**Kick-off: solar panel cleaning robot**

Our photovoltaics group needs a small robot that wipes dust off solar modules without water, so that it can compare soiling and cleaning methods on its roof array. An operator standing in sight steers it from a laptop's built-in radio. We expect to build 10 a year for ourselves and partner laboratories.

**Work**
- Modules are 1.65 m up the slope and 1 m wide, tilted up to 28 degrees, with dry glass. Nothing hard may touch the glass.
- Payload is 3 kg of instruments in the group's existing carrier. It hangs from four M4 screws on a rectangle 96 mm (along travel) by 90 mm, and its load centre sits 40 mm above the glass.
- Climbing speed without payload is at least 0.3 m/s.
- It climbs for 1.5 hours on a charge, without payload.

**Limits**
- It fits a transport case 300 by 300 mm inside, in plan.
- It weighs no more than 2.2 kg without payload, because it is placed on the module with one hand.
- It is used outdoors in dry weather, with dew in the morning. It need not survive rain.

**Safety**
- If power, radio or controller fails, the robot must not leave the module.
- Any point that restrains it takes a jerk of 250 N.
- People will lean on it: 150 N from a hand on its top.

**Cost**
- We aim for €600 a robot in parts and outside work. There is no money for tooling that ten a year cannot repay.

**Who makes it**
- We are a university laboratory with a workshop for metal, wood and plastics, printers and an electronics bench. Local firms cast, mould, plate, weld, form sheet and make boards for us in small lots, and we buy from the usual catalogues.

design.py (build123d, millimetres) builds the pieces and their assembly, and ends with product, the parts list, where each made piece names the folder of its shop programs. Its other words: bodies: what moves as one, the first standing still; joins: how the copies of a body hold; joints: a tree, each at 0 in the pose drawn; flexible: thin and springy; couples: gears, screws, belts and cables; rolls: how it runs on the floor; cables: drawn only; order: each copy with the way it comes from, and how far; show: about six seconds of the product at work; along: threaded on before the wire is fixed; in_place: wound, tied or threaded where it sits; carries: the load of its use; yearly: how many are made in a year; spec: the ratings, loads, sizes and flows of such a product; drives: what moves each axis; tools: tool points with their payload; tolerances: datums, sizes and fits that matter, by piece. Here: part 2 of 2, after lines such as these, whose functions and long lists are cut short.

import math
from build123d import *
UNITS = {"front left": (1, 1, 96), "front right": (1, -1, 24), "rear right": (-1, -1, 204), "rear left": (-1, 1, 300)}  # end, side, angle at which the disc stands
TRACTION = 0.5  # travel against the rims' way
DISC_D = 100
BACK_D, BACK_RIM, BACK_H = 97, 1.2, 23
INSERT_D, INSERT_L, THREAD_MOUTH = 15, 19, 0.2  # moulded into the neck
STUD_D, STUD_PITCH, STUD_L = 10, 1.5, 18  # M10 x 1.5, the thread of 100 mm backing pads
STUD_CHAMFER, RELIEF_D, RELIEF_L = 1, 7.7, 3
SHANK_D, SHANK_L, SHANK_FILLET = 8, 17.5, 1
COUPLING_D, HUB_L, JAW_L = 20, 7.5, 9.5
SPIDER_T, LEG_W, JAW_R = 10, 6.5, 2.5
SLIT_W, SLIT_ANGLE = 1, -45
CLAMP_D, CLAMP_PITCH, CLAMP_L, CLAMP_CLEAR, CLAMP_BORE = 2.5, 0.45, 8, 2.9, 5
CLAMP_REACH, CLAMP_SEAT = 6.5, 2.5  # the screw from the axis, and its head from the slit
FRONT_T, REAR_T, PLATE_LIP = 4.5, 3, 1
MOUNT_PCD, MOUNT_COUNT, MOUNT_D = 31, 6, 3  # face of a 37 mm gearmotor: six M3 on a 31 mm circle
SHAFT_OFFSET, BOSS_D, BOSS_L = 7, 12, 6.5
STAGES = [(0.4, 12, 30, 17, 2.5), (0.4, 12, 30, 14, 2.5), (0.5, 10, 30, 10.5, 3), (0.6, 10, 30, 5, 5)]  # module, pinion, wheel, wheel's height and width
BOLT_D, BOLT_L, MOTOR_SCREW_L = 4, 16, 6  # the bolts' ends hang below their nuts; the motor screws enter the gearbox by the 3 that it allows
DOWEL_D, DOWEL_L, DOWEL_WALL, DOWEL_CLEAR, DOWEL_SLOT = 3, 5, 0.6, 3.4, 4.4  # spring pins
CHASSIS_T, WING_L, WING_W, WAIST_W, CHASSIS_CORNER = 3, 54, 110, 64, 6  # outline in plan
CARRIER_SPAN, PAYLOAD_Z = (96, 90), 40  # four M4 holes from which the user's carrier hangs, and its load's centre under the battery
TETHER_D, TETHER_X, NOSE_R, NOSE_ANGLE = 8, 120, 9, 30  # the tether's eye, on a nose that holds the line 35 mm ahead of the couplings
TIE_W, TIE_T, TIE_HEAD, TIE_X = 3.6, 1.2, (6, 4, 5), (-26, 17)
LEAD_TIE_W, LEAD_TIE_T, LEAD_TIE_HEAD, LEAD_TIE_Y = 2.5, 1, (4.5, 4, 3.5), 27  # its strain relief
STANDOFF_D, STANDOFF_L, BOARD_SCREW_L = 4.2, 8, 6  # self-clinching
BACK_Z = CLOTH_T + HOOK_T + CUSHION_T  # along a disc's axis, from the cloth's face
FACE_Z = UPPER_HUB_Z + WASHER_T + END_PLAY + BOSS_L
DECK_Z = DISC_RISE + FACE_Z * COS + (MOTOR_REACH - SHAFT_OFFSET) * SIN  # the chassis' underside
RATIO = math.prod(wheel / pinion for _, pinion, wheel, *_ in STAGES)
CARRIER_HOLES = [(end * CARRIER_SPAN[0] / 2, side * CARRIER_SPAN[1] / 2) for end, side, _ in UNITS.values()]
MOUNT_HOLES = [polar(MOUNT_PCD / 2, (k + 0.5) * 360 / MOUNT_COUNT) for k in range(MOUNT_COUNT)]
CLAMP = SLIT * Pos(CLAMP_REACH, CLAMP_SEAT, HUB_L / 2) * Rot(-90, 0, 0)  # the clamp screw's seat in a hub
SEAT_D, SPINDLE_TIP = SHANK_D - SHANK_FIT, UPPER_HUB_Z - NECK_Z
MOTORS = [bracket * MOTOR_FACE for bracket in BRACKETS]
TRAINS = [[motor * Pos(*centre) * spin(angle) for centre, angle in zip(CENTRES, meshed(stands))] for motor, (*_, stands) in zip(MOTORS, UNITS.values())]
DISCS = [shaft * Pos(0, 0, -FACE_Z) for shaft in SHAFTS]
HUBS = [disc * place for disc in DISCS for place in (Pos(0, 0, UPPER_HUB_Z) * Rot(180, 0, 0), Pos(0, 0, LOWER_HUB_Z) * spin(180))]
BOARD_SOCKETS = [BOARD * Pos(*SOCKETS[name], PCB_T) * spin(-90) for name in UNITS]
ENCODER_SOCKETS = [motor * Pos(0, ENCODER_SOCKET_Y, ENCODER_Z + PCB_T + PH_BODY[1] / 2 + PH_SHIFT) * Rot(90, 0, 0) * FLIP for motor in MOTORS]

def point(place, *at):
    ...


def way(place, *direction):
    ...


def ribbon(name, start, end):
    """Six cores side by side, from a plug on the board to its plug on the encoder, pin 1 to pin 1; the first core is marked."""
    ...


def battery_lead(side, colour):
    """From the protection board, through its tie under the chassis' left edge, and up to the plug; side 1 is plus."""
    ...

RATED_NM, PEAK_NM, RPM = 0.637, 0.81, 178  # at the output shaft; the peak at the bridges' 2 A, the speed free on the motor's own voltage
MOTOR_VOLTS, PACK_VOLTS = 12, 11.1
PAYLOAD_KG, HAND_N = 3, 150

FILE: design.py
TETHER_L, TETHER_PULL, TETHER_KG, SNATCH_N = 1400, 2, 5, 250  # reach from hook to hook, the reel's pull in N, rated load, and the jerk on the eye
RIM_N, RIM_DRAG_N = 18, 12  # on a downhill rim at 28 degrees, with the full payload as high as the deck, and its drag when it slips
GEARMOTOR = f"gearmotor 37 mm, {MOTOR_VOLTS} V brushed, spur gearbox {RATIO:.0f}:1, {RATED_NM} N m, {RPM} rpm, with Hall encoder for 3.3 to 5 V"
BATTERY = f"lithium-ion battery pack 3S2P {PACK_VOLTS} V 5.2 Ah 10 A with protection board and thermistor"
COUPLING = f"jaw coupling D{COUPLING_D} x L{2 * HUB_L + SPIDER_T:g}, bores {SHANK_D} and {SHANK_D} H7, clamp hubs, preloaded open-centre spider 64 Shore D, 3 N m"
BACKING_PAD = f"hook-and-loop backing pad {DISC_D} mm, M{STUD_D} x {STUD_PITCH}"
TETHER = f"self-retracting tool tether for {TETHER_KG} kg, {TETHER_L / 1000} m, 2 mm aramid line with an adjustable end stop, {TETHER_PULL} N pull, two locking swivel hooks"
MOTOR_PARTS = {
    "Gearbox front": (1, "zinc", "zinc", 29), "Gearbox sleeve": (1, "steel", "#7d8587 paint", 12), "Gearbox rear": (1, "zinc", "zinc", 18),
    "Gearbox screw": (3, "steel", "zinc steel", 0.9), "Gear pin": (3, "steel", "steel", 0.5), "Output bush": (1, "sintered bronze", "bronze", 1.7),
    "First gear": (1, "steel", "steel", 2.8), "Second gear": (1, "steel", "steel", 2.9), "Third gear": (1, "steel", "steel", 5.3),
    "Output shaft": (1, "steel", "steel", 17), "Thrust washer": (1, "steel", "steel", 0.6), "Rear bush": (1, "sintered bronze", "bronze", 0.3),
    "Motor can": (1, "steel", "zinc steel", 24), "Can screw": (2, "steel", "zinc steel", 0.2), "Field magnet": (2, "ferrite", "dark grey plastic", 9.6),
    "Rotor bush": (2, "sintered bronze", "bronze", 0.3), "End cap": (1, "PA6-GF30", "black plastic", 4), "Motor brush": (2, "phosphor bronze", "tin", 0.4),
    "Armature": (1, "steel", "steel", 16), "Winding": (1, "copper", "copper", 14), "Motor pinion": (1, "brass", "brass", 0.5),
    "Magnet hub": (1, "brass", "brass", 1.6), "Magnet disc": (1, "ferrite", "black plastic", 1.1), "Encoder board": (1, "FR4", "#16482c plastic", 2.7),
    "Hall sensor": (2, "epoxy", "black plastic", 0.1), "Encoder socket": (1, "PA6", "white plastic", 0.3),
}
COUPLING_PARTS = {"Coupling hub": (2, "aluminium", "aluminium", 6), "Spider": (1, "TPU", "#f4581e plastic", 2)}
PAD_PARTS = {"Disc back": (1, "PA6", "black plastic", 39), "Disc insert": (1, "brass", "brass", 16), "Cushion": (1, "foam", "#d62f45 foam", 5),
             "Hook sheet": (1, "fabric", "white fabric", 2)}
TAPPED = {
    "Gearbox front": {"threads": [{"male": False, "d": MOUNT_D, "pitch": 0.5, "from": [x, y, 0], "to": [x, y, FRONT_T]} for x, y in MOUNT_HOLES]},
    "Coupling hub": {"threads": [{"male": False, "d": CLAMP_D, "pitch": CLAMP_PITCH, "from": point(CLAMP, 0, 0, -CLAMP_SEAT - SLIT_W / 2),
                                  "to": point(CLAMP, 0, 0, -CLAMP_SEAT - math.sqrt(COUPLING_D ** 2 / 4 - CLAMP_REACH ** 2))}]},
    "Disc insert": {"threads": [{"male": False, "d": STUD_D, "pitch": STUD_PITCH, "from": [0, 0, INSERT_L], "to": [0, 0, 0]}]},
}
PACK_PARTS = {"Battery": (1, "PVC", "#0b4fd8 plastic", 7), "Cell block": (1, "steel", "green plastic", 285), "Protection board": (1, "FR4", "green plastic", 4)}
TURNING = {"Output shaft": 1, "Thrust washer": 1, "Coupling hub": 2, "Clamp screw": 2, "Spider": 1, "Spindle": 1, "Disc insert": 1,
           "Disc back": 1, "Cushion": 1, "Hook sheet": 1, "Cloth pad": 1}
TRAIN = [("rotor", "Motor pinion"), ("first gear", "First gear"), ("second gear", "Second gear"), ("third gear", "Third gear"), ("disc", "Output shaft")]
NUMBERED = list(enumerate(UNITS, 1))


def copies(piece, each, unit=1):
    return [f"{piece}-{(unit - 1) * each + k + 1}" for k in range(each)]


def bought_unit(name, parts):
    return {piece: {"bought": name, "material": material, "finish": finish, "grams": grams, **TAPPED.get(piece, {})} for piece, (_, material, finish, grams) in parts.items()}


def parts_of(parts, unit=1):
    return [copy for piece, (each, *_) in parts.items() for copy in copies(piece, each, unit)]


def put(names, direction=None, travel=20):
    names = [names] if isinstance(names, str) else names
    return {"put": names, "from": direction, "travel": travel} if direction else {"put": names}


def drive_steps(n, name):
    """A gearmotor on its bracket, whose nuts are captive."""
    motor = MOTORS[n - 1]
    up, down = way(motor, 0, 0, 1), way(motor, 0, 0, -1)
    return {"group": f"{name} drive", "steps": [
        put(f"Motor bracket-{n}"), put(copies("Clinch nut", 4, n), BELOW), put(parts_of(MOTOR_PARTS, n), up, 30), put(copies("Motor screw", MOUNT_COUNT, n), down)]}


def brush_steps(n, name):
    """A disc with its spindle and coupling, whose ends lie flush and whose slits lie in line; the upper clamp screw alone fits it to its motor."""
    up, down = way(DISCS[n - 1], 0, 0, 1), way(DISCS[n - 1], 0, 0, -1)
    return {"group": f"{name} brush", "steps": [
        put(parts_of(PAD_PARTS, n)), put(f"Cloth pad-{n}", down), put(f"Spindle-{n}", up), put(parts_of(COUPLING_PARTS, n), up), clamp_step(2 * n)]}


def clamp_step(hub):
    return put(f"Clamp screw-{hub}", way(HUBS[hub - 1] * CLAMP, 0, 0, 1), 15)


def stroke(angle):
    """Forward, the left discs turn counterclockwise and the right ones clockwise."""
    return {"roll": math.radians(angle) * DISC_D / 2 * TRACTION, **{f"{name} disc": side * angle for name, (_, side, _) in UNITS.items()}}


ABOVE, BELOW = [0, 0, 1], [0, 0, -1]
product = {
    "name": "Solar panel cleaning robot",
    "yearly": 10,
    "pieces": {
        "Chassis": {"folder": "chassis", "material": "aluminium 5052-H32", "finish": "aluminium"},
        "Motor bracket": {"folder": "motor_bracket", "material": "aluminium 5052-H32", "finish": "aluminium"},
        "Spindle": {"folder": "spindle", "material": "stainless steel 303", "finish": "stainless steel",
                    "threads": [{"male": True, "d": STUD_D, "pitch": STUD_PITCH, "from": [0, 0, -RELIEF_L], "to": [0, 0, -STUD_L]}]},
        "Cloth pad": {"folder": "cloth_pad", "material": "felt", "finish": "#f0ead6 felt"},
        "Battery pad": {"folder": "battery_pad", "material": "foam", "finish": "black foam"},
        "Control board": {"folder": "control_board", "material": "FR4", "finish": "green plastic"},
        **bought_unit(GEARMOTOR, MOTOR_PARTS),
        **bought_unit(COUPLING, COUPLING_PARTS),
        **bought_unit(BACKING_PAD, PAD_PARTS),
        **bought_unit(BATTERY, PACK_PARTS),
        "Motor socket": {"bought": "socket JST B6B-PH-K, 6 poles, 2 A", "material": "PA6", "finish": "white plastic", "grams": 0.4},
        "Motor plug": {"bought": "plug JST PHR-6 of the flat motor cable, 2 A", "material": "PA6", "finish": "white plastic", "grams": 0.5},
        "Battery socket": {"bought": "socket XT30PW-M, 15 A", "material": "PA6", "finish": "black plastic", "grams": 1.5},
        "Battery plug": {"bought": "plug XT30U-F of the battery lead, 15 A", "material": "PA6", "finish": "black plastic", "grams": 1.2},
        "Cable tie": {"bought": f"nylon cable tie {TIE_W} x 250", "material": "PA6", "finish": "white plastic", "grams": 1, "flexible": True},
        "Lead tie": {"bought": f"nylon cable tie {LEAD_TIE_W} x 100", "material": "PA6", "finish": "white plastic", "grams": 0.1, "flexible": True},
        "Bracket screw": {"bought": f"ISO4762 M{BOLT_D}x{BOLT_L}", "finish": "stainless steel"},
        "Clinch nut": {"bought": f"CLINCH M{BOLT_D}", "material": "stainless steel 303", "finish": "stainless steel"},
        "Dowel": {"bought": f"slotted spring pin ISO 8752 {DOWEL_D} x {DOWEL_L}", "material": "stainless spring steel 301", "finish": "stainless steel", "grams": 0.2},
        "Motor screw": {"bought": f"ISO7045 M3x{MOTOR_SCREW_L}", "finish": "stainless steel"},
        "Board screw": {"bought": f"ISO7045 M3x{BOARD_SCREW_L}", "finish": "stainless steel"},
        "Clamp screw": {"bought": f"ISO4762 M{CLAMP_D}x{CLAMP_L} class 10.9 black zinc-nickel", "material": "alloy steel 42CrMo4", "finish": "blackened steel"},
        "Tether": {"bought": TETHER, "material": "PA6", "finish": "black plastic", "grams": 60},  # one is packed with each robot, and hangs on the array
        "Standoff": {"bought": f"STANDOFF M3x{STANDOFF_L}"},  # its hexagon head sinks flush into the chassis, and is not drawn
    },
    "bodies": {
        "frame": ["Chassis-1"],
        **{f"{name} disc": [copy for piece, each in TURNING.items() for copy in copies(piece, each, n)] for n, name in NUMBERED},
        **{f"{name} rotor": [f"{piece}-{n}" for piece in ("Armature", "Winding", "Motor pinion", "Magnet hub", "Magnet disc")] for n, name in NUMBERED},
        **{f"{name} {member}": [f"{piece}-{n}"] for n, name in NUMBERED for member, piece in TRAIN[1:-1]},
    },
    "joins": [
        *[[copy, "Chassis-1", "press"] for copy in copies("Dowel", 8) + copies("Standoff", 4)],
        *[[nut, f"Motor bracket-{n}", "press"] for n, _ in NUMBERED for nut in copies("Clinch nut", 4, n)],
        *[[f"Cloth pad-{n}", f"Hook sheet-{n}", "glue"] for n, _ in NUMBERED],  # the cloth clings by hook and loop, and peels off for washing
        # The clamp screws are tightened to 1 N m; the upper one shuts the spindle's jaws on the motor's shaft, and both of these are degreased first
        *[[hub, f"Spindle-{n}", "clamp"] for n, _ in NUMBERED for hub in copies("Coupling hub", 2, n)],
        *[[f"Spindle-{n}", f"Output shaft-{n}", "clamp"] for n, _ in NUMBERED],
        # Glue in a thread is a medium thread locker, which a hand tool undoes: the discs turn both ways and shake the frame
        *[[f"Spindle-{n}", f"Disc insert-{n}", "glue"] for n, _ in NUMBERED],
        *[[screw, nut, "glue"] for screw, nut in zip(copies("Bracket screw", 16), copies("Clinch nut", 16))],
        *[[screw, f"Gearbox front-{n}", "glue"] for n, _ in NUMBERED for screw in copies("Motor screw", MOUNT_COUNT, n)],
        *[[screw, standoff, "glue"] for screw, standoff in zip(copies("Board screw", 4), copies("Standoff", 4))],
        # The plugs hold by their sprung contacts and pull out by hand
        *[[plug, socket, "press"] for plug, socket in zip(copies("Motor plug", 8), copies("Encoder socket", 4) + copies("Motor socket", 4))],
        ["Battery plug-1", "Battery socket-1", "press"],
        *[[copy, "Control board-1", "solder"] for copy in copies("Motor socket", 4) + ["Battery socket-1"]],
        ["Protection board-1", "Cell block-1", "solder"],
        *[["Battery pad-1", held, "glue"] for held in ("Chassis-1", "Battery-1")],
        *[[tie, held, "tie"] for tie in copies("Cable tie", 2) for held in ("Chassis-1", "Battery-1")],
        ["Lead tie-1", "Chassis-1", "tie"],
    ],
    "joints": [{"name": f"{name} {member}", "type": "hinge", "on": "frame", "moves": f"{name} {member}", "at": point(place, 0, 0, 0), "axis": way(place, 0, 0, 1)}
               for name, train in zip(UNITS, TRAINS) for (member, _), place in zip(TRAIN[::-1], train[::-1])],
    "couples": [{"follows": f"{name} {TRAIN[k][0]}", "drive": f"{name} {TRAIN[k + 1][0]}", "ratio": -STAGES[k][2] / STAGES[k][1],
                 "between": [f"{TRAIN[k][1]}-{n}", f"{TRAIN[k + 1][1]}-{n}"]} for n, name in NUMBERED for k in (3, 2, 1, 0)],
    "drives": [{"joint": f"{name} disc", "by": [f"Motor can-{n}", f"Armature-{n}"], "rated": RATED_NM, "peak": PEAK_NM, "speed": round(RPM * 6 * PACK_VOLTS / MOTOR_VOLTS),
                "brake": False} for n, name in NUMBERED],
    # The payload hangs low, from the four carrier holes: robot and load then tip at 52 degrees, long after the cloth slides.
    # Its centre may rise as far as the deck, where they tip at 39 degrees. The carrier is the user's
    "tools": [{"on": "Chassis-1", "at": [0, 0, PAYLOAD_Z], "payload_kg": PAYLOAD_KG}],
    "carries": [{"on": ["Chassis-1"], "newtons": 10 * PAYLOAD_KG}],
    # Battery 11.1 V, 10 A: two 16 AWG leads to the XT30 socket J1, fuse F1 (10 A) and the main switch Q1 with SW1, which cuts every drive.
    # Every stop but a loss of power is a hold: on a stop command, a lost link or a low pack (10.5 V) relays K1 and K2 stay in, and the bridges hold each disc on its
    # encoder count. With the payload at 28 degrees that takes 0.28 N m and 0.54 A a drive, 5 W in all, which a low pack gives for over an hour while D3 flashes.
    # Only SW1 off, a dead supply or a dead controller lets the relays fall, and they short all four motors. The gearmotors have no brake: the robot may then creep
    # at up to 95 mm/s, until the tether stops it. That is hooked from the module's upper frame to the nose, and set to end with the rear discs 50 mm short of the lower edge.
    # Its reel keeps the line taut. The robot climbs nose first, backs down, and is steered up to 90 degrees off the line, which then clears the couplings by 35 mm.
    # Motor rail 11.1 V, 8 A peak: bridges U5 to U8 (DRV8871, limited to 2 A each), sockets J3 to J6, cores 1 and 6 of each flat cable; the relays' coils (31 mA) by Q2.
    # 5 V, 1 A: step-down converter U2 from the motor rail; it feeds the 3.3 V regulator U3.
    # 3.3 V, 0.2 A: controller U1, USB serial U4 (socket J2, behind the TVS array U10), Bluetooth U9, and the encoders by cores 2 and 5; cores 3 and 4 bring their channels to U1's timers.
    "cables": [
        *[core for name, start, end in zip(UNITS, BOARD_SOCKETS, ENCODER_SOCKETS) for core in ribbon(name, start, end)],
        battery_lead(1, "#7a1c18 plastic"), battery_lead(-1, "black plastic"),
    ],
    "order": [
        put("Chassis-1"), put(copies("Standoff", 4), BELOW), put(copies("Dowel", 8), BELOW),
        put("Battery pad-1", BELOW), put(parts_of(PACK_PARTS), BELOW), {"put": copies("Cable tie", 2) + ["Lead tie-1"], "in_place": "tied"},
        *[step for n, name in NUMBERED for step in (
            drive_steps(n, name), {"put": [f"@{name} drive"], "from": BELOW, "travel": 80},
            put(copies("Bracket screw", 4, n), ABOVE))],
        *[step for n, name in NUMBERED for step in (
            brush_steps(n, name), put(f"@{name} brush", way(DISCS[n - 1], 0, 0, -1), 30), clamp_step(2 * n - 1))],
        {"group": "controller", "steps": [put("Control board-1"), put(copies("Motor socket", 4) + ["Battery socket-1"], ABOVE)]},
        put("@controller", ABOVE), put(copies("Board screw", 4), ABOVE),
        *[put(f"Motor plug-{k}", way(socket, 0, 0, 1), 10) for k, socket in enumerate(ENCODER_SOCKETS + BOARD_SOCKETS, 1)],
        put("Battery plug-1", [0, 1, 0], 10),
    ],
    "tolerances": {"Spindle": {"features": [{"at": [0, SEAT_D / 2, SPINDLE_TIP - HUB_L / 2], "size": "js7"}]}},
    "rolls": {"along": [1, 0, 0], "wheels": []},
    "show": [{"move": stroke(720), "seconds": 3}, {"move": stroke(0), "seconds": 3}],
    "spec": {"size": [254, 250, None], "grams": 1890, "volts": PACK_VOLTS, "watts": 30, "run_hours": 1.5,  # power and hours for climbing without payload
             "loads": [{"on": "Chassis-1", "newtons": HAND_N, "way": BELOW, "at": [CARRIER_SPAN[0] / 2, 0, DECK_Z + CHASSIS_T]},
                       {"on": "Chassis-1", "newtons": 10 * PAYLOAD_KG, "way": BELOW, "at": [*CARRIER_HOLES[0], DECK_Z + CHASSIS_T]},
                       {"on": "Chassis-1", "newtons": SNATCH_N, "way": [1, 0, -0.5], "at": [TETHER_X + TETHER_D / 2, 0, DECK_Z + CHASSIS_T / 2]},
                       {"on": "Disc back-3", "newtons": round(math.hypot(RIM_N, RIM_DRAG_N)), "way": [RIM_DRAG_N, 0, RIM_N], "at": point(MOTORS[2], BACK_D / 2 - SHAFT_OFFSET, 0, BACK_Z - FACE_Z)}]},
}
